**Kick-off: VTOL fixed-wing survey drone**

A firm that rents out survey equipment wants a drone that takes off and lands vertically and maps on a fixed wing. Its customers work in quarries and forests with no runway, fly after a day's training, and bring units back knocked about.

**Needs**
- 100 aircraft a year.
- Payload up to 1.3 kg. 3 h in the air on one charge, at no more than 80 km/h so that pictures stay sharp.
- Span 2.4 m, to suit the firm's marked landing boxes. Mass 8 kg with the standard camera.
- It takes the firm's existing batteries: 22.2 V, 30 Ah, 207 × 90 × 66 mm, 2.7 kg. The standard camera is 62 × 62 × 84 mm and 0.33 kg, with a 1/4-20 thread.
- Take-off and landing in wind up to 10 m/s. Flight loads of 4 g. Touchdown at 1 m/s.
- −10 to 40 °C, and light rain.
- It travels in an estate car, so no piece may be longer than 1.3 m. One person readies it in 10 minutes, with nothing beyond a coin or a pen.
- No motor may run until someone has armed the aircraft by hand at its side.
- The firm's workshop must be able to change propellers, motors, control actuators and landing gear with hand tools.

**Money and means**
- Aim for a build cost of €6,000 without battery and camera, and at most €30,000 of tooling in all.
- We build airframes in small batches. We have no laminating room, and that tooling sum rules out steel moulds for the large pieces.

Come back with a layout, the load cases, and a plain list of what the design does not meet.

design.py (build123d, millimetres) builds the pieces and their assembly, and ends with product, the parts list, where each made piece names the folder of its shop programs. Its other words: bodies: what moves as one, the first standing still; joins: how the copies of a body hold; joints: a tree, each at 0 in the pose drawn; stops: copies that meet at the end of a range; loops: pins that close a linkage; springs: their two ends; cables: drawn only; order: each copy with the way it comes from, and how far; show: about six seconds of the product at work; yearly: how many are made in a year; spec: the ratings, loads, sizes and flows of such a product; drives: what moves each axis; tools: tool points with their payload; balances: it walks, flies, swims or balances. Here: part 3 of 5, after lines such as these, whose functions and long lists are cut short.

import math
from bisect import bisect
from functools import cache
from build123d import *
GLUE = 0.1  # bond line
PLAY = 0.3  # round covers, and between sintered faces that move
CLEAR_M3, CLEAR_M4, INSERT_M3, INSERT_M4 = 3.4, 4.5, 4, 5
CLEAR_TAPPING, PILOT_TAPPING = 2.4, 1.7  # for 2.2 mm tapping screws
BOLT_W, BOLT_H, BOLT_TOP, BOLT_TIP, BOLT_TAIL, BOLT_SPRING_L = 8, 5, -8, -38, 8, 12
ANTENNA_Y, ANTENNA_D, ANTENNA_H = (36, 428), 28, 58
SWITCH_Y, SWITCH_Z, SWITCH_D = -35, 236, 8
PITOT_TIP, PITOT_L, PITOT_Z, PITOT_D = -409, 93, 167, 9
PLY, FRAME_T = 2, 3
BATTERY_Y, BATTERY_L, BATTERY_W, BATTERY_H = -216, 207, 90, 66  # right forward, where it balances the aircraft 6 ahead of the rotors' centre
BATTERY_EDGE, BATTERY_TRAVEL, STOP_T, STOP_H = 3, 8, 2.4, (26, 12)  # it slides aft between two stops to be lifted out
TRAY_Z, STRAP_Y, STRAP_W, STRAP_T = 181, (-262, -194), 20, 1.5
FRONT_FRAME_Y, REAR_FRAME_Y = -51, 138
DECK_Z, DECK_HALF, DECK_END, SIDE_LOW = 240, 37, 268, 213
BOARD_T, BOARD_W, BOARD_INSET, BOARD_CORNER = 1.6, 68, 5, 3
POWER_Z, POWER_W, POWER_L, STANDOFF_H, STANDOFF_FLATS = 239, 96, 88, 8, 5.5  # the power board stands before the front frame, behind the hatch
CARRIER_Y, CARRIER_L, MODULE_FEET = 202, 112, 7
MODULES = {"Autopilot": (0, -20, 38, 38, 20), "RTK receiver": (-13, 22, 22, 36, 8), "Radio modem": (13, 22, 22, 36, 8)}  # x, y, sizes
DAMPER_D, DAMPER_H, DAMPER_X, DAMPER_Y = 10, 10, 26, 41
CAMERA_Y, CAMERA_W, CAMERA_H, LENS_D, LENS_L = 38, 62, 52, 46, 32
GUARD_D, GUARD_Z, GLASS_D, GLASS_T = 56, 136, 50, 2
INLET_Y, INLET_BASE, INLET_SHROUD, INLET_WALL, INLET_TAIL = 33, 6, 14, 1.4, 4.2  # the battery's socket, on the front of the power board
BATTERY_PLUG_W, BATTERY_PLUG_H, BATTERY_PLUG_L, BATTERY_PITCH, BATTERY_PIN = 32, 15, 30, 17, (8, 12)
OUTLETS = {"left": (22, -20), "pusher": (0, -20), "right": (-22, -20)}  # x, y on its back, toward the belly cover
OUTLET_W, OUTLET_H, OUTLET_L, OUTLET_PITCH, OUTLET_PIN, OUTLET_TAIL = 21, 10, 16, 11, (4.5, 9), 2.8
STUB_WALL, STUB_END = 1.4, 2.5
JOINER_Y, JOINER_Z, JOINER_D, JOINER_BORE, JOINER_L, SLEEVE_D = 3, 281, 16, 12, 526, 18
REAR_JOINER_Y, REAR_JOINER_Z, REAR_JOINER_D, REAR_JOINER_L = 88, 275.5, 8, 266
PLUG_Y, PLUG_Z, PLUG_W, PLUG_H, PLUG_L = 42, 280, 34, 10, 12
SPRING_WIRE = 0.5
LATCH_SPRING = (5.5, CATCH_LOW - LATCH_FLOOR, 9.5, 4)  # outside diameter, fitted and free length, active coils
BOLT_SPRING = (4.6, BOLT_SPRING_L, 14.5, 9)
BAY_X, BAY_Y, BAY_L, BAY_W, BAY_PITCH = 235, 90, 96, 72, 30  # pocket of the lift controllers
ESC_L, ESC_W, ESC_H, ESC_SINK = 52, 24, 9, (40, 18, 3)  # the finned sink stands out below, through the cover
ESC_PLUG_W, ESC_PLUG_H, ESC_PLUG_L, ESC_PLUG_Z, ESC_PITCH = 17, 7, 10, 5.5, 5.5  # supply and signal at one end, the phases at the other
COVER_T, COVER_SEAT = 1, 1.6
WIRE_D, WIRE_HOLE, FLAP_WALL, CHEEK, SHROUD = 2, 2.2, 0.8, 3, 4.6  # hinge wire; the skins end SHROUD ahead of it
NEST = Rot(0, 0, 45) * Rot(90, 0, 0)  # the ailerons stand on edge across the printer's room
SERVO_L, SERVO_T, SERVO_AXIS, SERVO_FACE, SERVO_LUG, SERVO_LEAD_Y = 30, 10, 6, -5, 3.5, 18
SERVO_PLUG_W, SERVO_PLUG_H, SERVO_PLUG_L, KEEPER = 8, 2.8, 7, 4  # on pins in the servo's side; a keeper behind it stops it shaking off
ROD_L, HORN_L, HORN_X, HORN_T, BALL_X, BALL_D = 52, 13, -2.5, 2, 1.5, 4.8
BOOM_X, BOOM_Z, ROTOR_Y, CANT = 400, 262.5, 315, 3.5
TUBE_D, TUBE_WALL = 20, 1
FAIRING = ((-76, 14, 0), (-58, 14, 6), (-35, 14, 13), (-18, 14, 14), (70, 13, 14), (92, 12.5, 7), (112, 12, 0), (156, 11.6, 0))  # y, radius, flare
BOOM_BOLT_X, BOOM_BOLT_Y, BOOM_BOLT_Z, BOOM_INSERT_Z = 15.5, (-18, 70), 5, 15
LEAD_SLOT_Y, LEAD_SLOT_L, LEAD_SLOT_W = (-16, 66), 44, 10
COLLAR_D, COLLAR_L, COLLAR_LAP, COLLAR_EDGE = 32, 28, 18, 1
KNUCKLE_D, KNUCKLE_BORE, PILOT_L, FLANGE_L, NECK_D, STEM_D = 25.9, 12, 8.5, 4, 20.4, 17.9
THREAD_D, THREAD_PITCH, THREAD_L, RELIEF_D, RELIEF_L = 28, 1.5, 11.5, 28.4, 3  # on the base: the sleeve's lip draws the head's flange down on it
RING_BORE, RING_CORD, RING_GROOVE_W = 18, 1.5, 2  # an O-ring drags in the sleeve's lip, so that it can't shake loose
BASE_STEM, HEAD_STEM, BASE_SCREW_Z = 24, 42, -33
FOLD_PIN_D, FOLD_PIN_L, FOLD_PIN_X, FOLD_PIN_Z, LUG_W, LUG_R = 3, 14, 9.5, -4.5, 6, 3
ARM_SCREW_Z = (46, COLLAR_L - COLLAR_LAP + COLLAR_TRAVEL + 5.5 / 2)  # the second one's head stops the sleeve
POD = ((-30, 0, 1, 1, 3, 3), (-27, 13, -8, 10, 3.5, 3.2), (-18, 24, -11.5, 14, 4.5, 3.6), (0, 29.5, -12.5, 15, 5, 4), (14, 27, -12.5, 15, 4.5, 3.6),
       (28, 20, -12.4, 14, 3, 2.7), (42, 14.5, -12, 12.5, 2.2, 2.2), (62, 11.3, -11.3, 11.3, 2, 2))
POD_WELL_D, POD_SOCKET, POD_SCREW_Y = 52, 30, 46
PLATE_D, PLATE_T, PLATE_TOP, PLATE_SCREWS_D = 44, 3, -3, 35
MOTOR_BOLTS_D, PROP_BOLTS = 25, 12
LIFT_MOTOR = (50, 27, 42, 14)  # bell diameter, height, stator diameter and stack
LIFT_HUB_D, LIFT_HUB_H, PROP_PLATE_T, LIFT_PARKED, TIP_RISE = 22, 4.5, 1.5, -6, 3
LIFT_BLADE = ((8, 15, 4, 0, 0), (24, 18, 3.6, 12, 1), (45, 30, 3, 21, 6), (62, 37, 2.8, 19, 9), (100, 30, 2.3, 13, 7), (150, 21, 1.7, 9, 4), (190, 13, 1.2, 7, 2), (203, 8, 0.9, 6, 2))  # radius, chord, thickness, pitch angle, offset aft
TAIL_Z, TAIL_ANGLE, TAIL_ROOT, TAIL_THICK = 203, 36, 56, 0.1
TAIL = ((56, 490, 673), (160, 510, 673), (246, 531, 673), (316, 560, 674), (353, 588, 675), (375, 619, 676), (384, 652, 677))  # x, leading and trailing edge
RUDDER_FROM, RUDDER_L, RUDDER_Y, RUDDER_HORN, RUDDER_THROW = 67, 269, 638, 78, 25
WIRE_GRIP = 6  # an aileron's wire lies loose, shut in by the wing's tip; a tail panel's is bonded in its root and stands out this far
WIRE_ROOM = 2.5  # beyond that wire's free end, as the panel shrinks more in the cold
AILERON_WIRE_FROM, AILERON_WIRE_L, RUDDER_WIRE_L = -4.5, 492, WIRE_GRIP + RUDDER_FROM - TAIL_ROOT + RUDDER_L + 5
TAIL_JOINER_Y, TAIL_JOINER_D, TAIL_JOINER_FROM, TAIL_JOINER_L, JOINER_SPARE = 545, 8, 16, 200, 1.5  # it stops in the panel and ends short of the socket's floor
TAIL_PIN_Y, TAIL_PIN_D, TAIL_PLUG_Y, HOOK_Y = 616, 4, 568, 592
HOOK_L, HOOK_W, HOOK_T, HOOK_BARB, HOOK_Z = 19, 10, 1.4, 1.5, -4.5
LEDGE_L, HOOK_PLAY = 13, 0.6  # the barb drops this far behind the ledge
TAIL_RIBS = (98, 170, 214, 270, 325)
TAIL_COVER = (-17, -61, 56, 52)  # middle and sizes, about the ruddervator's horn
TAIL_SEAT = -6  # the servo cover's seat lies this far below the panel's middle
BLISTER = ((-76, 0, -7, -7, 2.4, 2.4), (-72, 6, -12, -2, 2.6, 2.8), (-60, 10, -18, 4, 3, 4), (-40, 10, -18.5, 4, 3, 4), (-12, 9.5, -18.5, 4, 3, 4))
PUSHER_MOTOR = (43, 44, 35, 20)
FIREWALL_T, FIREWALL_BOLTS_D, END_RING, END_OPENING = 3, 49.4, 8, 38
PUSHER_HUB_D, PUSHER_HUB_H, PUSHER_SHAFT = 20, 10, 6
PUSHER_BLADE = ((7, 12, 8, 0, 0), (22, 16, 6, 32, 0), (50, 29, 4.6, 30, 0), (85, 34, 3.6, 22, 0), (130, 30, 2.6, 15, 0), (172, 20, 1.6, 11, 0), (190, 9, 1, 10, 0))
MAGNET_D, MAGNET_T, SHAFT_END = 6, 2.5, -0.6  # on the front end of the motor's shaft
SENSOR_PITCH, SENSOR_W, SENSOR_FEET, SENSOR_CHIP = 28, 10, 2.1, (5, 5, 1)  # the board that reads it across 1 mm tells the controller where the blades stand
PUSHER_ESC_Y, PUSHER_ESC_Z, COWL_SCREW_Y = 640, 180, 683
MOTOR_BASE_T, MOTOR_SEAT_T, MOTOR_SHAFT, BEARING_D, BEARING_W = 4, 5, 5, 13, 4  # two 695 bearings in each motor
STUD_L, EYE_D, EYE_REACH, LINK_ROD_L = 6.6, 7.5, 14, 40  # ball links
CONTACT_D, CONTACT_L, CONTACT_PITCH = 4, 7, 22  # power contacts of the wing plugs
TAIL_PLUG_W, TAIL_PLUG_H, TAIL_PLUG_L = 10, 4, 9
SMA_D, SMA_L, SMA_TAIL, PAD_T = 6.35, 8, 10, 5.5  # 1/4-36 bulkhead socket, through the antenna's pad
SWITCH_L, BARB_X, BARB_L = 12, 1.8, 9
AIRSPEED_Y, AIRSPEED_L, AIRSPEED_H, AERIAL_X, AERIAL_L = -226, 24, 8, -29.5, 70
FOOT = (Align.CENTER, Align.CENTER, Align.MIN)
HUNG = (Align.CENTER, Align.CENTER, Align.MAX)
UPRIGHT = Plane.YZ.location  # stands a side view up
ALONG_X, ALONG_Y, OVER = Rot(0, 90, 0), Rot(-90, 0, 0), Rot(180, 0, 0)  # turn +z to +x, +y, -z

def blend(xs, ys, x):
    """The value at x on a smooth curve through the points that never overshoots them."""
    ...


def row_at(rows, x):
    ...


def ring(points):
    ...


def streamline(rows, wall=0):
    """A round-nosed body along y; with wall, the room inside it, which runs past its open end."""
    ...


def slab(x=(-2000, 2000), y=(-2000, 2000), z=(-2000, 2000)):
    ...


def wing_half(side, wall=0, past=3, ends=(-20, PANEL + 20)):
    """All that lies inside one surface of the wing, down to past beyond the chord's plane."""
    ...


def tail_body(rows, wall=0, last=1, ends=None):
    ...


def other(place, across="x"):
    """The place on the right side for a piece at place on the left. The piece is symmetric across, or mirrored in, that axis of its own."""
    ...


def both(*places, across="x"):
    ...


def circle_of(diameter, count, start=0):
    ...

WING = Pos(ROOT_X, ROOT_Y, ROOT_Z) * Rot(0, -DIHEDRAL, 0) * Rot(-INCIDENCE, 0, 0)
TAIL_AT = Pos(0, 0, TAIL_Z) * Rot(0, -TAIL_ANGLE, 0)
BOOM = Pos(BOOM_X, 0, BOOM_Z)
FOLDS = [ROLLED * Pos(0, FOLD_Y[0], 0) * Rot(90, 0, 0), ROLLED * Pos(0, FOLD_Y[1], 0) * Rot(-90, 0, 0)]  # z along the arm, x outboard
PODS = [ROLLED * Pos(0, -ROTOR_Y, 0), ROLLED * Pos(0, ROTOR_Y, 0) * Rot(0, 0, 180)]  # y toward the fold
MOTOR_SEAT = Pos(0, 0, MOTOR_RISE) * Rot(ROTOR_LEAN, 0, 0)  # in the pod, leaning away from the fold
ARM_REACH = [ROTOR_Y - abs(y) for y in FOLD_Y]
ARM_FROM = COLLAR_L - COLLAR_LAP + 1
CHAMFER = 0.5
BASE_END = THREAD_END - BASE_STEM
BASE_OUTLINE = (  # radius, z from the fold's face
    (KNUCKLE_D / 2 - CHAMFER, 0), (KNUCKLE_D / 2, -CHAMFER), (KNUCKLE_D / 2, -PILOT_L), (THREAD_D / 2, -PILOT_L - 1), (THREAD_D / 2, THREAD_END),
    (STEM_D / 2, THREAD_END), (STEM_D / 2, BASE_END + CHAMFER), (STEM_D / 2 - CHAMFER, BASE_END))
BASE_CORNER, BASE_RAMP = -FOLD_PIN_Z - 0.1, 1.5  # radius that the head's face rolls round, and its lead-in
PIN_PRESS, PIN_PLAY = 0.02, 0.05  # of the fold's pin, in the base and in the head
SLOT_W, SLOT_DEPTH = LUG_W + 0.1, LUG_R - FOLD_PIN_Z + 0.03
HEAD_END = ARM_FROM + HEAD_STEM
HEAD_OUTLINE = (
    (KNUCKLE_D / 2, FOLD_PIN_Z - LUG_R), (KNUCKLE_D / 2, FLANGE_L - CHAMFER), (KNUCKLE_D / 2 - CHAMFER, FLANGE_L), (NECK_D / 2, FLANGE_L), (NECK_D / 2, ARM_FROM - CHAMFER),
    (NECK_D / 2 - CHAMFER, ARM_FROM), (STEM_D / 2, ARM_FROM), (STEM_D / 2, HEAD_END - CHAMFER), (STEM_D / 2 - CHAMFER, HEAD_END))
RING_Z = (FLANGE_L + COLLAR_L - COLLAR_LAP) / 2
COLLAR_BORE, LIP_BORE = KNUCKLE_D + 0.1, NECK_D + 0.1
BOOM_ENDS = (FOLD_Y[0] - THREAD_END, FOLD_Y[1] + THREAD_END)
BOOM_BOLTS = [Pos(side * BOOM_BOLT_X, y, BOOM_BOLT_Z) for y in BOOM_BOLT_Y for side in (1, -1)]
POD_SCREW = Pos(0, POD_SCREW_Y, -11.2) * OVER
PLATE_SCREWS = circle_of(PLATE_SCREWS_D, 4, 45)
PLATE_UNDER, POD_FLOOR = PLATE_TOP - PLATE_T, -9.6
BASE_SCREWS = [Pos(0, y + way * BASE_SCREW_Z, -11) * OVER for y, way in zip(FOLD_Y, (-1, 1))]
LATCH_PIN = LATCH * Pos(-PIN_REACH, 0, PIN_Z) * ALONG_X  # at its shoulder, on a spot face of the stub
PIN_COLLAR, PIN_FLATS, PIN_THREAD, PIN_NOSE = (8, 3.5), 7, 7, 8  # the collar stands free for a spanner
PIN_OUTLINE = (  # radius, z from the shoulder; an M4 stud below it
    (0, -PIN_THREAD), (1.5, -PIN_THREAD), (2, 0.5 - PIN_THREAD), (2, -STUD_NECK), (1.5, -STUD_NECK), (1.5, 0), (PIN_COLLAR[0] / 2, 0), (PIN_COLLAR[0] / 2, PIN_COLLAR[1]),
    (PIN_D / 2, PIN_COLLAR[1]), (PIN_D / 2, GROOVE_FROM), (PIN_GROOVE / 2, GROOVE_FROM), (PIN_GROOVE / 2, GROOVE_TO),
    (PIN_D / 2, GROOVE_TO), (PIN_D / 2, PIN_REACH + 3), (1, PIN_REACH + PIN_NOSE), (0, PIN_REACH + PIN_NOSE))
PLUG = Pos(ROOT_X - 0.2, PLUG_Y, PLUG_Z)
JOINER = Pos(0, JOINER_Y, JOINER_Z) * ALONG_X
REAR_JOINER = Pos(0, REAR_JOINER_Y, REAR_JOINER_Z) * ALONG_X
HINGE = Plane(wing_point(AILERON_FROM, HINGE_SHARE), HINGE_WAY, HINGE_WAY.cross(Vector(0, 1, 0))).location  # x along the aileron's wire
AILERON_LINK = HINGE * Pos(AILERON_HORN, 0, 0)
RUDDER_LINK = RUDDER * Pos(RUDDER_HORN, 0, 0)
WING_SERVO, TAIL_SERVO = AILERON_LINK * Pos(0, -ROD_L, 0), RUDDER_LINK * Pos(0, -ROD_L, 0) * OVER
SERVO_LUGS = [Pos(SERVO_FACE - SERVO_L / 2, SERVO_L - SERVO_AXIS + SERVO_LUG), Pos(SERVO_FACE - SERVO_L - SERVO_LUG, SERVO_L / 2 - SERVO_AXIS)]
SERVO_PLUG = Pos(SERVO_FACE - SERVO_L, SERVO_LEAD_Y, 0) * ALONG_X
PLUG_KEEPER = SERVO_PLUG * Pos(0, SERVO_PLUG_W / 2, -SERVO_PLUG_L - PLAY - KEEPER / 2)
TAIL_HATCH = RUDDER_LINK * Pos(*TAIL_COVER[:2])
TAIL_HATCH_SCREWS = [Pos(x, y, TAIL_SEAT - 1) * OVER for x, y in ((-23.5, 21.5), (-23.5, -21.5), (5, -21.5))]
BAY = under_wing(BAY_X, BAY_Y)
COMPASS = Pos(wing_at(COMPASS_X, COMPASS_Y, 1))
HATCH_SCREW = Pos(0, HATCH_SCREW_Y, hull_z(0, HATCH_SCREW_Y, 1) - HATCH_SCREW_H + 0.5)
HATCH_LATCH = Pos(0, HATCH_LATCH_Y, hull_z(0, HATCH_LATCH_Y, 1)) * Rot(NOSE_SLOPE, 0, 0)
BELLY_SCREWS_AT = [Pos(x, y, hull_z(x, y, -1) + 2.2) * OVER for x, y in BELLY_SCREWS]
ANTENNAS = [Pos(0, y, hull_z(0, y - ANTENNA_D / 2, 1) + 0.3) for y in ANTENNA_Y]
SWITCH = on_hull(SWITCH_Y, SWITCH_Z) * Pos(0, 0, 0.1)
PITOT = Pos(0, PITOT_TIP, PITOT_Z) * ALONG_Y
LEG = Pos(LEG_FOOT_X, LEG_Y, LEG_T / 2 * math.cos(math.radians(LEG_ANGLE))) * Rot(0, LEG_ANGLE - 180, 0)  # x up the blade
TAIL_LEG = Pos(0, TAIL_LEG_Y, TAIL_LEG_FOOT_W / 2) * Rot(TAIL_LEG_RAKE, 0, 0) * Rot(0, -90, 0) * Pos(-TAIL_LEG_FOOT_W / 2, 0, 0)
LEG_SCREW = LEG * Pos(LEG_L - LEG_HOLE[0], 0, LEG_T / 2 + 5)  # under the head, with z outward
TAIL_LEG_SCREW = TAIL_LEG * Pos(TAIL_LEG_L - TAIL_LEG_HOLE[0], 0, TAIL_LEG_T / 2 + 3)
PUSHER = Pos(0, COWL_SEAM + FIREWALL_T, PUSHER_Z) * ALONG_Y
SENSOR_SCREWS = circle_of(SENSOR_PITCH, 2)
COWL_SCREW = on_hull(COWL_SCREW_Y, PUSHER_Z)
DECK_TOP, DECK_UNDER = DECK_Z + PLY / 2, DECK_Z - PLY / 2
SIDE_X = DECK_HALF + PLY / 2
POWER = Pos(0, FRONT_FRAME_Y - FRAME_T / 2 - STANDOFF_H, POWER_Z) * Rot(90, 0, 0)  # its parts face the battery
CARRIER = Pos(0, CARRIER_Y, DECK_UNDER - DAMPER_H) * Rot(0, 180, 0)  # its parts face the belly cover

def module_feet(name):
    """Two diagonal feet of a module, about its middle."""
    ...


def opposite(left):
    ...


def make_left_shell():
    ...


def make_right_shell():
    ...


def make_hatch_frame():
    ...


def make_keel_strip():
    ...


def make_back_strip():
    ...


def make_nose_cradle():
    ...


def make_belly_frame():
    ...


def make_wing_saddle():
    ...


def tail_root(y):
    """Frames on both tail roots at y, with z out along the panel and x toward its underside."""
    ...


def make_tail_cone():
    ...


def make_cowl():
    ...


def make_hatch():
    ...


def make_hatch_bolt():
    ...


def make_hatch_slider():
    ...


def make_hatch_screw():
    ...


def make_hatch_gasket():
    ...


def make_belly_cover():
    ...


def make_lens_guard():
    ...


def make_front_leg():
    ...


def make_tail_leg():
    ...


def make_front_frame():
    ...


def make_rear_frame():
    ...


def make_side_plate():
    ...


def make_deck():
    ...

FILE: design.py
def make_latch_pin():
    with BuildPart() as pin:
        with BuildSketch(Plane.XZ):
            Polygon(*PIN_OUTLINE, align=None)
        revolve(axis=Axis.Z)
        with GridLocations(PIN_FLATS + 4, 0, 2, 1):
            Box(4, 10, 10, mode=Mode.SUBTRACT)  # flats for a 7 mm spanner
    return pin.part


def coil(outer, fitted):
    with BuildPart() as spring:
        with BuildSketch():
            Circle(outer / 2)
            Circle(outer / 2 - SPRING_WIRE, mode=Mode.SUBTRACT)
        extrude(amount=fitted)
    return spring.part


def make_latch_spring():
    return coil(*LATCH_SPRING[:2])


def make_bolt_spring():
    return coil(*BOLT_SPRING[:2])


# ---------------------------------------------------------------- booms

def fairing_body(wall=0):
    wires = []
    for k in range(24):
        y = FAIRING[0][0] + (FAIRING[-1][0] - FAIRING[0][0]) * k / 23
        radius, flare = row_at(FAIRING, y)
        reach = lambda turn: radius - wall + flare * blend((0, 75, 105, 135, 180), (0, 0, 0.45, 1, 0.6), min(turn, 360 - turn))
        wires.append(ring((reach(t) * math.sin(math.radians(t)), y, -reach(t) * math.cos(math.radians(t))) for t in range(0, 360, 15)))
    return Solid.make_loft(wires)


@cache
def make_left_boom_fairing():
    with BuildPart() as fairing:
        add(fairing_body())
        add(wing_half(-1, -0.05, 40).moved(BOOM.inverse() * WING), mode=Mode.SUBTRACT)
        front, rear = BOOM_BOLT_Y
        add([fairing_body(1.2) & slab(y=ends) for ends in ((-44, front - 7), (front + 7, rear - 7), (rear + 7, 98))], mode=Mode.SUBTRACT)
        with BuildPart(mode=Mode.SUBTRACT):
            with Locations(ALONG_Y):
                Cylinder(TUBE_D / 2 + GLUE, 400)
            with Locations(*BOOM_BOLTS):
                Cylinder(CLEAR_M4 / 2, 30, align=FOOT)
                Cylinder(4.1, 30, align=HUNG)
            with BuildSketch():
                with Locations(*[(0, y) for y in LEAD_SLOT_Y]):
                    RectangleRounded(LEAD_SLOT_W + 4, LEAD_SLOT_L + 4, 4)
            extrude(amount=30)
            add(slab((-4.5, 4.5), (FAIRING[1][0] - 2, 22), (0, 30)))  # here the tube lies close under the wing
            with Locations(*[Rot(0, CANT, 0) * screw for screw in BASE_SCREWS]):
                Cylinder(CLEAR_M3 / 2, 5, align=HUNG)
                Cylinder(3.1, 6, align=FOOT)
    return fairing.part


def make_right_boom_fairing():
    return opposite(make_left_boom_fairing())


def make_boom_tube():
    with BuildPart() as tube:
        with BuildSketch(Plane.XZ.offset(-BOOM_ENDS[0])):
            Circle(TUBE_D / 2)
            Circle(TUBE_D / 2 - TUBE_WALL, mode=Mode.SUBTRACT)
        extrude(amount=BOOM_ENDS[0] - BOOM_ENDS[1])
        with BuildSketch():
            with Locations(*[(0, y) for y in LEAD_SLOT_Y]):
                SlotOverall(LEAD_SLOT_L, LEAD_SLOT_W, rotation=90)
        extrude(amount=TUBE_D, mode=Mode.SUBTRACT)
        with Locations(*BASE_SCREWS):
            Cylinder(CLEAR_M3 / 2, 5, align=HUNG, mode=Mode.SUBTRACT)
    return tube.part


def arm_holes(arm):
    """The cross holes of the front (0) or rear (1) arm: z, the side in y, and the diameter."""
    up = 1 - 2 * arm
    return [(ARM_SCREW_Z[0], 1, CLEAR_M3), (ARM_SCREW_Z[1], -1, CLEAR_M3), (ARM_REACH[arm] - POD_SCREW_Y, -up, PILOT_TAPPING)]


def arm_tube(arm):
    with BuildPart() as tube:
        with BuildSketch(Plane.XY.offset(ARM_FROM)):
            Circle(TUBE_D / 2)
            Circle(TUBE_D / 2 - TUBE_WALL, mode=Mode.SUBTRACT)
        extrude(amount=ARM_REACH[arm] - POD_SOCKET - ARM_FROM)
        for z, side, d in arm_holes(arm):
            with Locations(Pos(0, 0, z) * Rot(-90 * side, 0, 0)):
                Cylinder(d / 2, TUBE_D, align=FOOT, mode=Mode.SUBTRACT)
    return tube.part


def make_front_arm():
    return arm_tube(0)


def make_rear_arm():
    return arm_tube(1)


def make_fold_base():
    with BuildPart() as base:
        with BuildSketch(Plane.XZ):
            Polygon((KNUCKLE_BORE / 2, 0), *BASE_OUTLINE, (KNUCKLE_BORE / 2, BASE_END), align=None)
        revolve(axis=Axis.Z)
        with Locations((0, 0, -SLOT_DEPTH)):
            Box(KNUCKLE_D, SLOT_W, SLOT_DEPTH, align=(Align.MIN, Align.CENTER, Align.MIN), mode=Mode.SUBTRACT)
        with BuildSketch(Plane.XZ):
            with Locations((FOLD_PIN_X, FOLD_PIN_Z)):
                Polygon((-BASE_RAMP, -FOLD_PIN_Z), (0, BASE_CORNER), (0, 0), (10, 0), (10, 10), (-BASE_RAMP, 10), align=None)
                Circle(BASE_CORNER, mode=Mode.SUBTRACT)
                Circle((FOLD_PIN_D - PIN_PRESS) / 2)
            with Locations((0, BASE_SCREW_Z)):
                Circle(1.5)  # M3, through both walls
        extrude(amount=KNUCKLE_D, both=True, mode=Mode.SUBTRACT)
    return base.part


def make_fold_head():
    with BuildPart() as head:
        with BuildSketch(Plane.XZ):
            Polygon((KNUCKLE_BORE / 2, HEAD_OUTLINE[0][1]), *HEAD_OUTLINE, (KNUCKLE_BORE / 2, HEAD_END), align=None)
        revolve(axis=Axis.Z)
        Box(2 * KNUCKLE_D, 2 * KNUCKLE_D, 20, align=HUNG, mode=Mode.SUBTRACT)
        with BuildSketch(Plane.XZ):
            with Locations((RING_BORE / 2, RING_Z)):
                Rectangle(2 * RING_CORD, RING_GROOVE_W, align=(Align.MIN, Align.CENTER))
        revolve(axis=Axis.Z, mode=Mode.SUBTRACT)
        with BuildSketch(Plane.XZ):
            with Locations((FOLD_PIN_X, FOLD_PIN_Z)):
                Rectangle(2 * LUG_R, -FOLD_PIN_Z, align=(Align.CENTER, Align.MIN))
                Circle(LUG_R)
        extrude(amount=LUG_W / 2, both=True)
        with BuildSketch(Plane.XZ):
            with Locations((FOLD_PIN_X, FOLD_PIN_Z)):
                Circle((FOLD_PIN_D + PIN_PLAY) / 2)
            with Locations(*[(0, z) for z in ARM_SCREW_Z]):
                Circle(1.5)  # M3, through both walls
        extrude(amount=KNUCKLE_D, both=True, mode=Mode.SUBTRACT)
    return head.part


def make_lock_sleeve():
    with BuildPart() as sleeve:
        with Locations((0, 0, -COLLAR_LAP)):
            Cylinder(COLLAR_D / 2, COLLAR_L, align=FOOT)
            chamfer(sleeve.edges().filter_by(GeomType.CIRCLE), COLLAR_EDGE)
            Cylinder(LIP_BORE / 2, COLLAR_L, align=FOOT, mode=Mode.SUBTRACT)
            Cylinder(COLLAR_BORE / 2, COLLAR_LAP + FLANGE_L, align=FOOT, mode=Mode.SUBTRACT)
            Cylinder(THREAD_D / 2, COLLAR_LAP - PILOT_L, align=FOOT, mode=Mode.SUBTRACT)  # M28 x 1.5
        with Locations((0, 0, -PILOT_L)):
            Cylinder(RELIEF_D / 2, RELIEF_L, align=FOOT, mode=Mode.SUBTRACT)
        with Locations((0, 0, FLANGE_L)):
            Cone(LIP_BORE / 2 + CHAMFER, LIP_BORE / 2, 2 * CHAMFER, align=FOOT, mode=Mode.SUBTRACT)  # leads the O-ring in
    return sleeve.part


def make_motor_pod():
    with BuildPart() as pod:
        add(streamline(POD))
        with BuildPart(mode=Mode.SUBTRACT):
            with BuildSketch(Plane(MOTOR_SEAT * Plane.XZ.location)):
                Polygon((0, POD_FLOOR), (18, POD_FLOOR), (POD_WELL_D / 2 - 2, PLATE_UNDER), (POD_WELL_D / 2, 0), (POD_WELL_D / 2, 30), (0, 30), align=None)
            revolve(axis=Axis(MOTOR_SEAT))
            with Locations(MOTOR_SEAT * Pos(0, 0, PLATE_UNDER)):
                with Locations(*PLATE_SCREWS):  # bosses under the motor plate
                    Cylinder(4.5, 6, align=HUNG, mode=Mode.SUBTRACT)
                    Box(10, 9, 6, align=(Align.MIN, Align.CENTER, Align.MAX), mode=Mode.SUBTRACT)
            with Locations(Pos(0, POD_SOCKET, 0) * ALONG_Y):
                Cylinder(TUBE_D / 2 + 0.05, 50, align=FOOT)
                Cylinder(TUBE_D / 2 - 2, 12, align=HUNG)
            with Locations(Pos(0, POD[-1][0], 0) * ALONG_Y):
                Cone(TUBE_D / 2 - 0.2, TUBE_D / 2 + 1, 1.2)
        with BuildPart(mode=Mode.SUBTRACT):
            with Locations(*[MOTOR_SEAT * screw for screw in PLATE_SCREWS]):
                Cylinder(CLEAR_M3 / 2, 20, align=HUNG)
                with Locations((0, 0, PLATE_UNDER - 3)):
                    Cylinder(3.1, 10, align=HUNG)
            with GridLocations(6, 0, 3, 1):
                Box(2.5, 14, 20, align=HUNG)  # air and rain leave here
            with Locations(POD_SCREW):
                Cylinder(CLEAR_TAPPING / 2, 5, align=HUNG)
                Cylinder(2.4, 5, align=FOOT)
    return pod.part


def make_motor_plate():
    with BuildPart() as plate:
        with BuildSketch():
            Circle(PLATE_D / 2)
            Circle(6, mode=Mode.SUBTRACT)
            with Locations(*circle_of(MOTOR_BOLTS_D, 4)):
                Circle(CLEAR_M3 / 2, mode=Mode.SUBTRACT)
            with Locations(*circle_of(PLATE_D + 4, 4)):
                Circle(6.5, mode=Mode.SUBTRACT)
            with Locations(*PLATE_SCREWS):
                Circle(1.5, mode=Mode.SUBTRACT)  # M3
        extrude(amount=-PLATE_T)
    return plate.part


def make_propeller_plate():
    with BuildPart() as plate:
        with BuildSketch():
            Circle(LIFT_HUB_D / 2 - 1)
            Circle(2.1, mode=Mode.SUBTRACT)
            with Locations(*circle_of(PROP_BOLTS, 2)):
                Circle(CLEAR_M3 / 2, mode=Mode.SUBTRACT)
        extrude(amount=PROP_PLATE_T)
    return plate.part

# ---------------------------------------------------------------- tail panels


@cache
def make_left_tail_panel():
    hinge, end = RUDDER_Y - SHROUD, RUDDER_FROM + RUDDER_L
    middle = RUDDER_FROM + RUDDER_L / 2
    with BuildPart() as tail:
        add(tail_body(TAIL))
        with BuildPart(mode=Mode.SUBTRACT):
            add(slab((TAIL_ROOT + STUB_END, TAIL[-3][0] + 10), (0, hinge - 2), (-20, 20)))
            with BuildPart(mode=Mode.SUBTRACT):
                add([slab((x - 0.5, x + 0.5)) for x in TAIL_RIBS])
                with Locations(Pos(TAIL_ROOT, 0, 0)):
                    with Locations(Pos(0, TAIL_JOINER_Y, 0) * ALONG_X):
                        Cylinder(TAIL_JOINER_D / 2 + 1.5, 16, align=FOOT)
                    with Locations(Pos(0, TAIL_PIN_Y, 0) * ALONG_X):
                        Cylinder(TAIL_PIN_D / 2 + 1.5, 13, align=FOOT)
                    with Locations((4, TAIL_PLUG_Y, 0)):
                        Box(8, 14, 8)
                with Locations(Pos(TAIL_JOINER_FROM + TAIL_JOINER_L, TAIL_JOINER_Y, 0) * ALONG_X):
                    Cylinder(TAIL_JOINER_D / 2 + 1.5, 5)  # cup that stops the joiner
                with Locations(TAIL_HATCH):
                    Box(TAIL_COVER[2] + 5, TAIL_COVER[3] + 5, 20, align=HUNG)
                    Box(TAIL_COVER[2] - 6, TAIL_COVER[3] - 6, 20, align=HUNG, mode=Mode.SUBTRACT)
                    with Locations(*TAIL_HATCH_SCREWS):
                        Cylinder(3, 40)
                with Locations(TAIL_SERVO):
                    with Locations(*SERVO_LUGS):
                        Box(9, 9, 40)
            add(tail_body(TAIL, FLAP_WALL, 0.88, (TAIL_ROOT, TAIL[-3][0] + 14)), mode=Mode.INTERSECT)
        with BuildPart(mode=Mode.SUBTRACT):
            add(slab((RUDDER_FROM, end), (hinge, 800), (-20, 20)))
            with BuildSketch(Plane.YZ.offset(middle)):  # lug in the middle of the hinge
                with Locations((RUDDER_Y, 0)):
                    Polygon((-SHROUD, -2.8), (0, -2.4), (0, 2.4), (-SHROUD, 2.8), align=None)
                    Circle(2.4)
            extrude(amount=CHEEK / 2, both=True, mode=Mode.SUBTRACT)
            with Locations(Pos(TAIL_ROOT, 0, 0) * ALONG_X):
                for y, d, length in ((RUDDER_Y, WIRE_HOLE, RUDDER_WIRE_L - WIRE_GRIP + WIRE_ROOM), (TAIL_JOINER_Y, TAIL_JOINER_D + 2 * GLUE, TAIL_JOINER_FROM + TAIL_JOINER_L - TAIL_ROOT), (TAIL_PIN_Y, TAIL_PIN_D + GLUE, 10)):
                    with Locations((0, y, 0)):
                        Cylinder(d / 2, length, align=FOOT)
                with Locations((0, TAIL_PLUG_Y, 0)):
                    Box(TAIL_PLUG_H + 2 * GLUE, TAIL_PLUG_W + 2 * GLUE, 2 * TAIL_PLUG_L)
                with Locations((0, 520, 0)):
                    Cylinder(4, 8)  # lets the powder out
            for x in TAIL_RIBS:
                with Locations(Pos(x, (TAIL_PLUG_Y if x < TAIL_RIBS[1] else 596), 0) * ALONG_X):
                    Cylinder(*((SERVO_PLUG_W / 2 + 1, 8) if x < TAIL_RIBS[1] else (3, 3)))  # the servo's plug passes the first
            with BuildSketch(Plane(TAIL_HATCH).offset(TAIL_SEAT)):
                RectangleRounded(TAIL_COVER[2] + 2 * PLAY, TAIL_COVER[3] + 2 * PLAY, 4)
            extrude(amount=-10)
            with Locations(TAIL_HATCH):
                with Locations(*TAIL_HATCH_SCREWS):
                    Cylinder(PILOT_TAPPING / 2, 14)
            with Locations(TAIL_SERVO):
                add(slab((SERVO_FACE - SERVO_L - PLAY, BALL_X + 4), (-SERVO_AXIS - PLAY, SERVO_L - SERVO_AXIS + PLAY), (-SERVO_T / 2 - PLAY, 20)))
                with Locations(SERVO_PLUG * Pos(SERVO_PLUG_H, 0, 0)):
                    Box(20, SERVO_PLUG_W + 1, 2 * SERVO_PLUG_L + 4, align=(Align.MAX, Align.CENTER, Align.CENTER))  # the servo comes out with its plug on
                with Locations(*SERVO_LUGS):
                    Cylinder(PILOT_TAPPING / 2, 13)
                    with Locations((0, 0, -1)):
                        Box(7, 7, 20, align=FOOT)
        with Locations(TAIL_SERVO * PLUG_KEEPER):
            Box(KEEPER, KEEPER, KEEPER)
        with BuildSketch(Plane.XZ.offset(-HOOK_Y)):
            with Locations((TAIL_ROOT, HOOK_Z)):
                Polygon((1, 0), (1, HOOK_T), (-HOOK_L, HOOK_T), (-HOOK_L, 0.6), (4 - HOOK_L, -HOOK_BARB), (-LEDGE_L - HOOK_PLAY, -HOOK_BARB), (-LEDGE_L - HOOK_PLAY, 0), align=None)
        extrude(amount=HOOK_W / 2, both=True)
    return tail.part


def make_right_tail_panel():
    return opposite(make_left_tail_panel())


@cache
def make_left_tail_blister():
    over_link = RUDDER_LINK * Pos(-1, 0, 0)
    edge = TAIL_HATCH.position.Y + TAIL_COVER[3] / 2
    with BuildPart() as cover:
        with BuildSketch(Plane(TAIL_HATCH).offset(TAIL_SEAT)):
            RectangleRounded(*TAIL_COVER[2:], 3.7)
        extrude(amount=-10)
        add(tail_body(TAIL), mode=Mode.INTERSECT)
        with BuildPart():
            add(streamline(BLISTER).moved(over_link) & slab(z=(-30, TAIL_SEAT)))
            add(tail_body(TAIL, -PLAY, 0.95, (TAIL_ROOT, TAIL[2][0])) & slab(y=(edge, 800)), mode=Mode.SUBTRACT)
        add(streamline(BLISTER, FLAP_WALL).moved(over_link), mode=Mode.SUBTRACT)
        with Locations(TAIL_HATCH):
            with Locations(*TAIL_HATCH_SCREWS):
                Cylinder(2.8, 1, align=HUNG)
                Cylinder(2.4, 4, align=FOOT, mode=Mode.SUBTRACT)
                Cylinder(CLEAR_TAPPING / 2, 4, mode=Mode.SUBTRACT)
    return cover.part


def make_right_tail_blister():
    return opposite(make_left_tail_blister())


# ---------------------------------------------------------------- bought: drives

def bearing_heights(motor):
    return 0.5, motor[1] - MOTOR_SEAT_T - 1 - BEARING_W


@cache
def make_motor_base(motor):
    _, height, stator, _ = motor
    with BuildPart() as base:
        with BuildSketch():
            Circle(stator / 2 + 1)
            with PolarLocations(stator / 2 + 1, 4, 45):
                Circle(stator / 5, mode=Mode.SUBTRACT)
            with PolarLocations(MOTOR_BOLTS_D / 2, 4):
                Circle(1.5, mode=Mode.SUBTRACT)  # M3
        extrude(amount=MOTOR_BASE_T)
        Cylinder(BEARING_D / 2 + 2, height - MOTOR_SEAT_T - 1, align=FOOT)
        Cylinder(BEARING_D / 2 - 1, height, align=FOOT, mode=Mode.SUBTRACT)
        with Locations((0, 0, 0), (0, 0, bearing_heights(motor)[1])):
            Cylinder(BEARING_D / 2, BEARING_W + 0.5, align=FOOT, mode=Mode.SUBTRACT)
    return base.part


@cache
def make_motor_stator(motor):
    _, height, stator, stack = motor
    coils = height - MOTOR_SEAT_T - MOTOR_BASE_T - 2
    with BuildPart() as windings:
        with Locations((0, 0, MOTOR_BASE_T + 1 + coils / 2)):
            Cylinder(stator / 2, stack)
            Cylinder(stator / 2 - 1.5, coils)
            Cylinder(BEARING_D / 2 + 2, height, mode=Mode.SUBTRACT)
            with PolarLocations(stator * 0.47, 12):
                Box(stator * 0.3, 1.5, height, mode=Mode.SUBTRACT)
    return windings.part


@cache
def make_motor_bearing():
    with BuildPart() as bearing:
        Cylinder(BEARING_D / 2, BEARING_W, align=FOOT)
        Cylinder(MOTOR_SHAFT / 2 + 0.02, BEARING_W, align=FOOT, mode=Mode.SUBTRACT)
        with BuildSketch(Plane.XY, Plane.XY.offset(BEARING_W)):
            Circle(BEARING_D / 2 - 1)
            Circle(MOTOR_SHAFT / 2 + 1, mode=Mode.SUBTRACT)
        extrude(amount=0.3, both=True, mode=Mode.SUBTRACT)  # shields
    return bearing.part


def motor_bell(motor, stud_d, stud_l, screws=()):
    d, height, stator, _ = motor
    seat, low = LIFT_HUB_D / 2 - 1, height - MOTOR_SEAT_T
    with BuildPart() as bell:
        with BuildSketch(Plane.XZ):
            Polygon((0, height + stud_l), (0, SHAFT_END), (3.3, SHAFT_END), (3.3, 0.45), (MOTOR_SHAFT / 2, 0.45), (MOTOR_SHAFT / 2, low - 0.95), (3.3, low - 0.95), (3.3, low),
                    (seat, low), (seat, height - 3), (stator / 2 + 0.3, low), (stator / 2 + 0.3, MOTOR_BASE_T + 0.5), (d / 2, MOTOR_BASE_T + 0.5), (d / 2, low),
                    (d / 2 - 2, height - 3), (seat, height - 1), (seat, height), (stud_d / 2, height), (stud_d / 2, height + stud_l), align=None)
        revolve(axis=Axis.Z)
        with BuildSketch(Plane.XY.offset(low)):
            with PolarLocations((seat + stator / 2) / 2, 6, 30):
                RectangleRounded(stator / 2 - seat - 2, stator / 4, 2)  # air windows
        extrude(amount=MOTOR_SEAT_T, mode=Mode.SUBTRACT)
        for screw in screws:
            with Locations(screw * Pos(0, 0, height)):
                Cylinder(1.5, MOTOR_SEAT_T - 0.3, align=HUNG, mode=Mode.SUBTRACT)  # M3
    return bell.part


@cache
def make_lift_motor_bell():
    return motor_bell(LIFT_MOTOR, 4, LIFT_HUB_H + PROP_PLATE_T, circle_of(PROP_BOLTS, 2))


def make_pusher_motor_bell():
    return motor_bell(PUSHER_MOTOR, PUSHER_SHAFT, PUSHER_HUB_H + 10)


def propeller(rows, hub_d, hub_h, bore, screws=(), rise=0):
    """Two blades that pull toward +z when they turn anticlockwise."""
    wires = []
    for k in range(17):
        radius = rows[0][0] + (rows[-1][0] - rows[0][0]) * k / 16
        chord, thick, pitch, aft = row_at(rows, radius)
        turns = [n * math.pi / 6 for n in range(12)]
        section = ring((0, chord / 2 * math.cos(t) - aft, thick / 2 * math.sin(t) * (0.9 + 0.25 * math.cos(t))) for t in turns)
        wires.append(section.moved(Pos(radius, 0, hub_h / 2 + rise * (radius / rows[-1][0]) ** 2) * Rot(pitch, 0, 0)))
    with BuildPart() as prop:
        Cylinder(hub_d / 2, hub_h, align=FOOT)
        with PolarLocations(0, 2):
            add(Solid.make_loft(wires))
        Cylinder(bore / 2, 3 * hub_h, mode=Mode.SUBTRACT)
        for screw in screws:
            with Locations(screw):
                Cylinder(1.55, 3 * hub_h, mode=Mode.SUBTRACT)
    return prop.part


@cache
def make_anticlockwise_propeller():
    return propeller(LIFT_BLADE, LIFT_HUB_D, LIFT_HUB_H, 4.05, circle_of(PROP_BOLTS, 2), TIP_RISE)


@cache
def make_clockwise_propeller():
    return opposite(make_anticlockwise_propeller())


def make_pusher_propeller():
    return propeller(PUSHER_BLADE, PUSHER_HUB_D, PUSHER_HUB_H, PUSHER_SHAFT + 0.05)


@cache
def make_speed_controller(plugged):
    """It lies on z = 0, with its fins below. A plugged one has pins for its supply, and sockets for the phases."""
    with BuildPart() as controller:
        with BuildSketch():
            RectangleRounded(ESC_L, ESC_W, 2)
        extrude(amount=ESC_H)
        with BuildSketch():
            RectangleRounded(*ESC_SINK[:2], 0.8)
            with GridLocations(0, 3, 1, 5):
                Rectangle(ESC_L, 1.8, mode=Mode.SUBTRACT)
        extrude(amount=-ESC_SINK[2])
        if plugged:
            with Locations(SUPPLY_PLUG):
                add(pins(SUPPLY_CONTACTS))
            with Locations(PHASE_PLUG):
                add(pins(PHASE_CONTACTS, GRIP, 0.5), mode=Mode.SUBTRACT)
    return controller.part


def make_shaft_magnet():
    with BuildPart() as magnet:
        Cylinder(MAGNET_D / 2, MAGNET_T, align=HUNG)
    return magnet.part


def make_angle_sensor():
    with BuildPart() as sensor:
        with BuildSketch(Plane.XY.offset(SENSOR_FEET)):
            RectangleRounded(SENSOR_PITCH + 6, SENSOR_W, 3)
        extrude(amount=BOARD_T)
        with Locations((0, 0, SENSOR_FEET)):
            Box(*SENSOR_CHIP, align=HUNG)
        with Locations(*SENSOR_SCREWS):
            Cylinder(2.5, SENSOR_FEET, align=FOOT)
            Cylinder(1.35, 10, mode=Mode.SUBTRACT)
    return sensor.part


@cache
def make_servo_case():
    with BuildPart() as case:
        with BuildSketch():
            with Locations((SERVO_FACE - SERVO_L / 2, SERVO_L / 2 - SERVO_AXIS)):
                RectangleRounded(SERVO_L, SERVO_L, 1.5)
        extrude(amount=SERVO_T / 2, both=True)
        with BuildSketch():
            for lug, turn in zip(SERVO_LUGS, (-90, 0)):
                with Locations(lug * Rot(0, 0, turn)):
                    Circle(3)
                    Rectangle(SERVO_LUG + 1, 6, align=(Align.MIN, Align.CENTER))
                    Circle(CLEAR_TAPPING / 2, mode=Mode.SUBTRACT)
        extrude(amount=1, both=True)
        with Locations(Pos(SERVO_FACE, 0, 0) * ALONG_X):
            Cylinder(2.53, 8, align=HUNG, mode=Mode.SUBTRACT)
            with Locations((0, 0, -8)):
                Cylinder(4.2, 2.1, align=HUNG, mode=Mode.SUBTRACT)  # room of the output gear
        with Locations(SERVO_PLUG):
            add(pins(SERVO_CONTACTS))
    return case.part


@cache
def make_servo_arm():
    with BuildPart() as arm:
        with BuildSketch(Plane.YZ.offset(HORN_X)):
            Circle(3.5)
            Polygon((-3.5, 0), (-2.5, -HORN_L), (2.5, -HORN_L), (3.5, 0), align=None)
            with Locations((0, -HORN_L)):
                Circle(2.5)
                Circle(1.05, mode=Mode.SUBTRACT)
        extrude(amount=-HORN_T)
        with Locations(Pos(SERVO_FACE, 0, 0) * ALONG_X):
            with Locations((0, 0, -8.05)):
                Cylinder(2.5, 8.05 + HORN_X - SERVO_FACE, align=FOOT)
                Cylinder(4, 2, align=HUNG)
            with Locations((0, 0, HORN_X - SERVO_FACE)):
                Cylinder(1.9, 1, align=FOOT)  # the arm's screw
    return arm.part


@cache
def make_link_ball():
    with BuildPart() as ball:
        Sphere(BALL_D / 2)
        Cylinder(1.4, BALL_X - HORN_X, align=HUNG)
        with Locations((0, 0, HORN_X - BALL_X)):
            Cylinder(2, 1, align=FOOT)
            Cylinder(1, STUD_L + HORN_X, align=HUNG)  # M2
    return ball.part


@cache
def make_link_eye():
    with BuildPart() as eye:
        Cylinder(EYE_D / 2, 3)
        with Locations(ALONG_Y):
            with Locations((0, 0, EYE_REACH)):
                Cylinder(1.8, EYE_REACH - 3, align=HUNG)
                Cylinder(1, EYE_REACH - 5, align=HUNG, mode=Mode.SUBTRACT)  # M2
        Sphere(BALL_D / 2 + 0.03, mode=Mode.SUBTRACT)
    return eye.part


# ---------------------------------------------------------------- bought: equipment

def block(x, y, z, edge):
    """A unit's case, standing on z = 0."""
    with BuildPart() as case:
        Box(x, y, z, align=FOOT)
        fillet(case.edges(), edge)
    return case.part


def make_battery():
    return block(BATTERY_W, BATTERY_L, BATTERY_H, BATTERY_EDGE)


@cache
def make_battery_strap():
    with BuildPart() as strap:
        with BuildSketch(Plane.XZ) as loop:
            Rectangle(BATTERY_W + 2 * STRAP_T, BATTERY_H + FRAME_T + 2 * STRAP_T)
            Rectangle(BATTERY_W, BATTERY_H + FRAME_T, mode=Mode.SUBTRACT)
            for level, radius in ((-1, BATTERY_EDGE + STRAP_T), (0, STRAP_T)):
                fillet(loop.vertices().group_by(Axis.Y)[level], radius)
            fillet(loop.vertices().group_by(Axis.Y)[-2], BATTERY_EDGE)
        extrude(amount=STRAP_W / 2, both=True)
    return strap.part


def pins(contacts, less=0, further=0):
    """A row of pins that hang from a face at z = 0, or the bores that take them."""
    return [Solid.make_cylinder((d - less) / 2, reach + further, Plane((0, y, 0.2), z_dir=(0, 0, -1))) for y, d, reach in contacts]


def connector(width, height, length, contacts, male, grip=-0.04):
    """Half of a plug-in pair that meets on z = 0: pins stand on the male half, above it, and enter the female half below."""
    with BuildPart() as half:
        with Locations((0, 0, 0.2 if male else -0.2)):
            Box(height, width, length - 0.2, align=FOOT if male else HUNG)
        add(pins(contacts) if male else pins(contacts, grip, 0.5), mode=Mode.ADD if male else Mode.SUBTRACT)
    return half.part


# The side that is live has the bores. Where nothing else holds a plug, its contacts are split and springy
GRIP = 0.03
WING_CONTACTS = [(side * CONTACT_PITCH / 2, CONTACT_D, CONTACT_L) for side in (1, -1)] + [(1.5 * k, 0.8, 5) for k in range(-4, 5)]
SERVO_CONTACTS = [(2.54 * k, 0.8, 5) for k in (-1, 0, 1)]
OUTLET_CONTACTS = [(side * OUTLET_PITCH / 2, *OUTLET_PIN) for side in (1, -1)]
PHASE_CONTACTS = [(ESC_PITCH * k, 3.5, 7) for k in (-1, 0, 1)]
SUPPLY_CONTACTS = [*PHASE_CONTACTS[::2], (0, 0.8, 5)]
SUPPLY_PLUG, PHASE_PLUG = (Pos(side * ESC_L / 2, 0, ESC_PLUG_Z) * ALONG_X for side in (-1, 1))


@cache
def make_wing_connector(male):
    return connector(PLUG_W, PLUG_H, PLUG_L, WING_CONTACTS, male)


@cache
def make_tail_connector(male):
    return connector(TAIL_PLUG_W, TAIL_PLUG_H, TAIL_PLUG_L, SERVO_CONTACTS, male)


@cache
def make_servo_plug():
    return connector(SERVO_PLUG_W, SERVO_PLUG_H, SERVO_PLUG_L, SERVO_CONTACTS, False)


@cache
def make_controller_plug(phases):
    return connector(ESC_PLUG_W, ESC_PLUG_H, ESC_PLUG_L, PHASE_CONTACTS if phases else SUPPLY_CONTACTS, phases, GRIP)


@cache
def make_outlet_connector(male):
    with BuildPart() as half:
        add(connector(OUTLET_W, OUTLET_H, OUTLET_L, OUTLET_CONTACTS, male, GRIP))
        if not male:
            with Locations((0, 0, -OUTLET_L)):
                with GridLocations(0, OUTLET_PITCH, 1, 2):
                    Cylinder(OUTLET_TAIL / 2, BOARD_T + 1, align=HUNG)
    return half.part


def keyed(grow):
    """The battery plug's section, grown. Two cut corners key it."""
    with BuildSketch() as section:
        Rectangle(BATTERY_PLUG_W + 2 * grow, BATTERY_PLUG_H + 2 * grow)
        chamfer(section.vertices().group_by(Axis.X)[0], 3 + grow / 2)
    return section.sketch


def make_battery_socket():
    """The aircraft's half: two pins, dead until it is plugged, deep in a shroud."""
    with BuildPart() as socket:
        extrude(keyed(INLET_WALL), amount=INLET_BASE + INLET_SHROUD)
        extrude(keyed(0.2).moved(Pos(0, 0, INLET_BASE)), amount=INLET_SHROUD, mode=Mode.SUBTRACT)
        with GridLocations(BATTERY_PITCH, 0, 2, 1):
            Cylinder(BATTERY_PIN[0] / 2, INLET_BASE + BATTERY_PIN[1], align=FOOT)
            Cylinder(INLET_TAIL / 2, BOARD_T + 1, align=HUNG)
    return socket.part


def make_battery_plug():
    """The battery's half: its live contacts lie 3 deep in two insulated bores."""
    with BuildPart() as plug:
        extrude(keyed(0), amount=BATTERY_PLUG_L)
        with GridLocations(BATTERY_PITCH, 0, 2, 1):
            Cylinder((BATTERY_PIN[0] - GRIP) / 2, BATTERY_PIN[1] + 1, align=FOOT, mode=Mode.SUBTRACT)
            Cylinder(BATTERY_PIN[0] / 2 + 0.2, 3, align=FOOT, mode=Mode.SUBTRACT)
    return plug.part


def make_camera():
    with BuildPart() as camera:
        with Locations((0, 0, -CAMERA_H)):
            add(block(CAMERA_W, CAMERA_W, CAMERA_H, 4))
            Cylinder(LENS_D / 2 + 3, 6, align=HUNG)
            Cylinder(LENS_D / 2, LENS_L, align=HUNG)
            with Locations((0, 0, -LENS_L)):
                Cone(LENS_D / 2 - 3, LENS_D / 4, 3, align=FOOT, mode=Mode.SUBTRACT)
        Cylinder(6.35 / 2, 7, align=HUNG, mode=Mode.SUBTRACT)  # 1/4-20 tripod thread
    return camera.part


def make_camera_glass():
    with BuildPart() as glass:
        Cylinder(GLASS_D / 2, GLASS_T, align=FOOT)
    return glass.part


@cache
def make_damper():
    with BuildPart() as damper:
        Cylinder(DAMPER_D / 2, DAMPER_H, align=HUNG)
        with Locations(Location(), Pos(0, 0, -DAMPER_H) * OVER):
            Cylinder(1.5, 4, align=HUNG, mode=Mode.SUBTRACT)  # M3
    return damper.part


def make_module(name):
    """An avionics module on two tapped feet, standing on the carrier board."""
    with BuildPart() as module:
        with Locations((0, 0, MODULE_FEET)):
            add(block(*MODULES[name][2:], 1))
        with Locations(*module_feet(name)):
            Cylinder(2.25, MODULE_FEET + 1, align=FOOT)
            Cylinder(1.25, 5, align=FOOT, mode=Mode.SUBTRACT)  # M2.5
    return module.part


def make_airspeed_sensor():
    with BuildPart() as sensor:
        add(block(20, AIRSPEED_L, AIRSPEED_H, 0.5))
        with Locations(*[Pos(side * 3, -AIRSPEED_L / 2, 3) * ALONG_Y for side in (1, -1)]):
            Cylinder(1.1, 5, align=HUNG)
    return sensor.part


def make_compass():
    return block(20, 7, 2.5, 0.3)


def make_radio_aerial():
    return block(12, AERIAL_L, 1, 0.2)


def make_pitot_probe():
    with BuildPart() as probe:
        with BuildSketch(Plane.XZ):
            Polygon((0.8, 0), (1.8, 0), (3, 3), (3, 26), (PITOT_D / 2, 32), (PITOT_D / 2, PITOT_L), (0, PITOT_L), (0, 20), (0.8, 20), align=None)
        revolve(axis=Axis.Z)
        with Locations((BARB_X, 0, PITOT_L), (-BARB_X, 0, PITOT_L)):
            Cylinder(1.1, BARB_L, align=FOOT)
    return probe.part


@cache
def make_antenna():
    with BuildPart() as antenna:
        Cylinder(ANTENNA_D / 2, ANTENNA_H, align=FOOT)
        fillet(antenna.edges().group_by(Axis.Z)[-1], 3)
        Cylinder(SMA_D / 2, SMA_L + 1, align=FOOT, mode=Mode.SUBTRACT)
    return antenna.part


@cache
def make_antenna_socket():
    with BuildPart() as socket:
        with BuildSketch(Plane.XY.offset(-PAD_T)):
            RegularPolygon(4, 6, major_radius=False)
        extrude(amount=-2)
        with Locations((0, 0, -PAD_T)):
            Cylinder(SMA_D / 2, PAD_T + SMA_L, align=FOOT)
            Cylinder(2, SMA_TAIL - PAD_T, align=HUNG)
    return socket.part


def make_safety_switch():
    with BuildPart() as switch:
        Cylinder((SWITCH_D - GLUE) / 2, SWITCH_L, align=HUNG)
        Cylinder(SWITCH_D / 2 + 0.7, 0.8, align=FOOT)
        Cylinder(SWITCH_D / 2 - 1.2, 1.8, align=FOOT)
    return switch.part


@cache
def make_lamp():
    with BuildPart() as lamp:
        Cylinder(2.9, 1, align=FOOT)
        Cylinder(2.5, 8.6, align=FOOT)
        fillet(lamp.edges().group_by(Axis.Z)[-1], 2.45)
        with GridLocations(2.5, 0, 2, 1):
            Box(0.5, 0.5, 4, align=HUNG)
    return lamp.part


@cache
def make_tube(d, bore, length):
    with BuildPart() as tube:
        Cylinder(d / 2, length, align=FOOT)
        Cylinder(bore / 2, length, align=FOOT, mode=Mode.SUBTRACT)
    return tube.part


# ---------------------------------------------------------------- bought: fasteners

def key_socket(flats, top, depth):
    with BuildPart() as socket:
        with BuildSketch(Plane.XY.offset(top)):
            RegularPolygon(flats / 2, 6, major_radius=False)
        extrude(amount=-depth)
    return socket.part


@cache
def screw(d, length, head, flats, depth):
    """A screw with its head's outline given from the shank to the top."""
    with BuildPart() as part:
        with BuildSketch(Plane.XZ):
            Polygon((0, head[-1][1]), (0, -length), (0.38 * d, -length), (d / 2, 0.12 * d - length), *head, align=None)
        revolve(axis=Axis.Z)
        add(key_socket(flats, head[-1][1], depth), mode=Mode.SUBTRACT)
    return part.part


def make_button_screw(length):
    return screw(3, length, ((1.5, 0), (2.85, 0), (2.85, 0.3), (2.3, 1.1), (1.3, 1.65)), 2, 1.1)


def make_cap_screw(d, length):
    rim, flats = {2.5: (2.25, 2), 3: (2.75, 2.5), 4: (3.5, 3)}[d]
    return screw(d, length, ((d / 2, 0), (rim, 0), (rim, 0.9 * d), (0.9 * rim, d)), flats, 0.55 * d)


def make_countersunk_screw():
    return screw(3, 6, ((1.5, -1.86), (3.36, 0)), 2, 1.1)


def make_tapping_screw(length):
    return screw(2.2, length, ((1.1, 0), (2.1, 0), (2.1, 1.05), (1.4, 1.83)), 1.5, 1)


def make_camera_screw():
    return screw(6.35, 7.5, ((6.35 / 2, 0), (6, 0), (6, 2), (5, 3)), 4, 2.2)


@cache
def make_nut(d, flats, height):
    with BuildPart() as nut:
        with BuildSketch():
            RegularPolygon(flats / 2, 6, major_radius=False)
            Circle(d / 2, mode=Mode.SUBTRACT)
        extrude(amount=height)
    return nut.part


@cache
def make_standoff():
    with BuildPart() as standoff:
        Cylinder(0.59 * STANDOFF_FLATS, STANDOFF_H, align=FOOT)
        chamfer(standoff.edges().filter_by(GeomType.CIRCLE), 0.08 * STANDOFF_FLATS)
        with BuildSketch():
            RegularPolygon(STANDOFF_FLATS / 2, 6, major_radius=False, rotation=30)
        extrude(amount=STANDOFF_H, mode=Mode.INTERSECT)
        Cylinder(1.5, STANDOFF_H, align=FOOT, mode=Mode.SUBTRACT)  # M3
    return standoff.part


def make_lock_nut():
    with BuildPart() as nut:
        add([make_nut(6, 10, 5.2), make_tube(9.2, 6, 7)])
    return nut.part


@cache
def make_insert(d, length):
    with BuildPart() as insert:
        Cylinder(d / 2 + 0.5, length, align=HUNG)
        Cylinder(d / 2, length, align=HUNG, mode=Mode.SUBTRACT)
    return insert.part


@cache
def make_dowel(d, length):
    with BuildPart() as dowel:
        Cylinder(d / 2, length, align=FOOT)
        chamfer(dowel.edges().filter_by(GeomType.CIRCLE), d / 10)
    return dowel.part


@cache
def make_sleeve_ring():
    with BuildPart() as seal:
        Torus((RING_BORE + RING_CORD) / 2, RING_CORD / 2)
    return seal.part


@cache
def make_link_rod():
    with BuildPart() as rod:
        Cylinder(1, LINK_ROD_L, align=HUNG)
    return rod.part


# ---------------------------------------------------------------- places of the copies: left before right, front before rear

def at(place, x=0, y=0, z=0):
    return (place * Pos(x, y, z)).position


def way(place, x=0, y=0, z=1):
    return at(place, x, y, z) - place.position


def each(outer, inner):
    return [a * b for a in outer for b in inner]


def on_hinges(*stations):
    return both(*[WING * HINGE * Pos(x, 0, 0) * UPRIGHT for x in stations], across="z")


WING_R, TAIL_R, BOOM_R = other(WING), other(TAIL_AT), other(BOOM)
FLAP_AT = WING * HINGE * NEST.inverse()
KNUCKLES = both(*FOLDS, across="y")
MOTOR_PLATES = both(*each(PODS, [MOTOR_SEAT * Pos(0, 0, PLATE_TOP)]))
ROTORS = both(*each(PODS, [MOTOR_SEAT * Pos(0, 0, PLATE_TOP) * Rot(0, 0, LIFT_PARKED)]))
HUBS = each(ROTORS, [Pos(0, 0, LIFT_MOTOR[1])])
PUSHER_SEAT = PUSHER * Pos(0, 0, PUSHER_MOTOR[1] + PUSHER_HUB_H)
ARM_SCREWS = [Pos(0, side * TUBE_D / 2, z) * Rot(-90 * side, 0, 0) for z, side, _ in arm_holes(0)[:2]]
LINKS = [WING * AILERON_LINK, TAIL_AT * RUDDER_LINK]  # x along the hinge, at the horn
SERVO_AXES = each(LINKS, [Pos(0, -ROD_L, 0)])
SERVO_CASES = [WING * WING_SERVO, TAIL_AT * TAIL_SERVO]
BALLS = each(LINKS, [Pos(BALL_X, y, -HORN_L) for y in (-ROD_L, 0)])
SERVO_SCREWS = each(SERVO_CASES[:1], each(SERVO_LUGS, [Pos(0, 0, -1) * OVER])) + each(SERVO_CASES[1:], each(SERVO_LUGS, [Pos(0, 0, 1)]))
COVER_MIDDLE, COVER_FACE = Pos(0, 0, COVER_SEAT - COVER_T / 2), Pos(0, 0, COVER_SEAT - COVER_T) * OVER
CONTROLLERS = [WING * BAY * Pos(0, side * BAY_PITCH / 2, COVER_SEAT) for side in (-1, 1)]
PUSHER_ESC = Pos(0, PUSHER_ESC_Y, PUSHER_ESC_Z) * Rot(0, 0, 90)
WING_PLUGS = both(PLUG * ALONG_X, across="y")
INLET = POWER * Pos(0, INLET_Y, BOARD_T)
BATTERY_PLUG = INLET * Pos(0, 0, INLET_BASE)
OUTLET_AT = {name: POWER * Pos(x, y, -OUTLET_L) * OVER for name, (x, y) in OUTLETS.items()}
BATTERY = Pos(0, BATTERY_Y, TRAY_Z + FRAME_T)
AIRSPEED = Pos(0, AIRSPEED_Y, TRAY_Z - AIRSPEED_H)
AERIAL = Pos(AERIAL_X, CARRIER_Y, DECK_TOP)
COMPASS_CHIP = WING * COMPASS * Pos(0, 0, -5.5)
MODULE_AT = {name: CARRIER * Pos(*MODULES[name][:2], BOARD_T) for name in MODULES}
FIREWALL_BOLTS = each([PUSHER], circle_of(FIREWALL_BOLTS_D, 4, 45))


if __name__ == "__main__":
    assembly = Compound(children=[
        Location() * make_wing_saddle(),  # Wing saddle-1
        Location() * make_left_shell(),  # Left shell-1
        Location() * make_right_shell(),  # Right shell-1
        Location() * make_hatch_frame(),  # Hatch frame-1
        Location() * make_belly_frame(),  # Belly frame-1
        Location() * make_nose_cradle(),  # Nose cradle-1
        Location() * make_keel_strip(),  # Keel strip-1
        Location() * make_back_strip(),  # Back strip-1
        Location() * make_tail_cone(),  # Tail cone-1
        Location() * make_cowl(),  # Cowl-1
        *[place * make_tapping_screw(6.5) for place in both(COWL_SCREW)],  # Cowl screw
        Location() * make_hatch(),  # Hatch-1
        Location() * make_hatch_gasket(),  # Hatch gasket-1
        HATCH_LATCH * make_hatch_bolt(),  # Hatch bolt-1
        HATCH_LATCH * make_hatch_slider(),  # Hatch slider-1
        HATCH_LATCH * Pos(0, BOLT_TAIL, BOLT_TOP - BOLT_H / 2) * ALONG_Y * make_bolt_spring(),  # Bolt spring-1
        HATCH_SCREW * make_hatch_screw(),  # Hatch screw-1
        HATCH_SCREW * Pos(0, 0, -1.5) * make_insert(4, 6),  # Hatch insert-1
        Location() * make_belly_cover(),  # Belly cover-1
        *[place * make_button_screw(6) for place in BELLY_SCREWS_AT],  # Belly screw
        *[place * Pos(0, 0, -1.5) * make_insert(3, 4) for place in BELLY_SCREWS_AT],  # Belly insert
        Pos(0, CAMERA_Y, GUARD_Z) * make_lens_guard(),  # Lens guard-1
        Pos(0, CAMERA_Y, GUARD_Z + 1.5) * make_camera_glass(),  # Camera window-1
        *[place * make_front_leg() for place in both(LEG, across="y")],  # Front leg
        *[place * make_cap_screw(4, 10) for place in both(LEG_SCREW)],  # Leg screw
        TAIL_LEG * make_tail_leg(),  # Tail leg-1
        TAIL_LEG_SCREW * make_button_screw(6),  # Tail leg screw-1
        PITOT * make_pitot_probe(),  # Pitot probe-1
        *[place * make_antenna() for place in ANTENNAS],  # Antenna
        *[place * make_antenna_socket() for place in ANTENNAS],  # Antenna socket
        SWITCH * make_safety_switch(),  # Safety switch-1

        Pos(0, 0, DECK_Z) * make_deck(),  # Deck-1
        *[Pos(side * SIDE_X, 0, 0) * UPRIGHT * make_side_plate() for side in (1, -1)],  # Side plate
        Pos(0, FRONT_FRAME_Y, 0) * Rot(90, 0, 0) * make_front_frame(),  # Front frame-1

        Pos(0, REAR_FRAME_Y, 0) * Rot(90, 0, 0) * make_rear_frame(),  # Rear frame-1
        JOINER * Pos(0, 0, -JOINER_L / 2) * make_tube(JOINER_D, JOINER_BORE, JOINER_L),  # Main joiner-1
        REAR_JOINER * Pos(0, 0, -REAR_JOINER_L / 2) * make_tube(REAR_JOINER_D, REAR_JOINER_D - 2, REAR_JOINER_L),  # Rear joiner-1
        *[place * make_latch_pin() for place in both(LATCH_PIN)],  # Latch pin
        *[place * make_insert(4, 6) for place in both(LATCH_PIN)],  # Pin insert
        *[place * make_wing_connector(False) for place in WING_PLUGS],  # Wing socket
        *[place * make_tail_connector(False) for place in tail_root(TAIL_PLUG_Y)],  # Tail socket
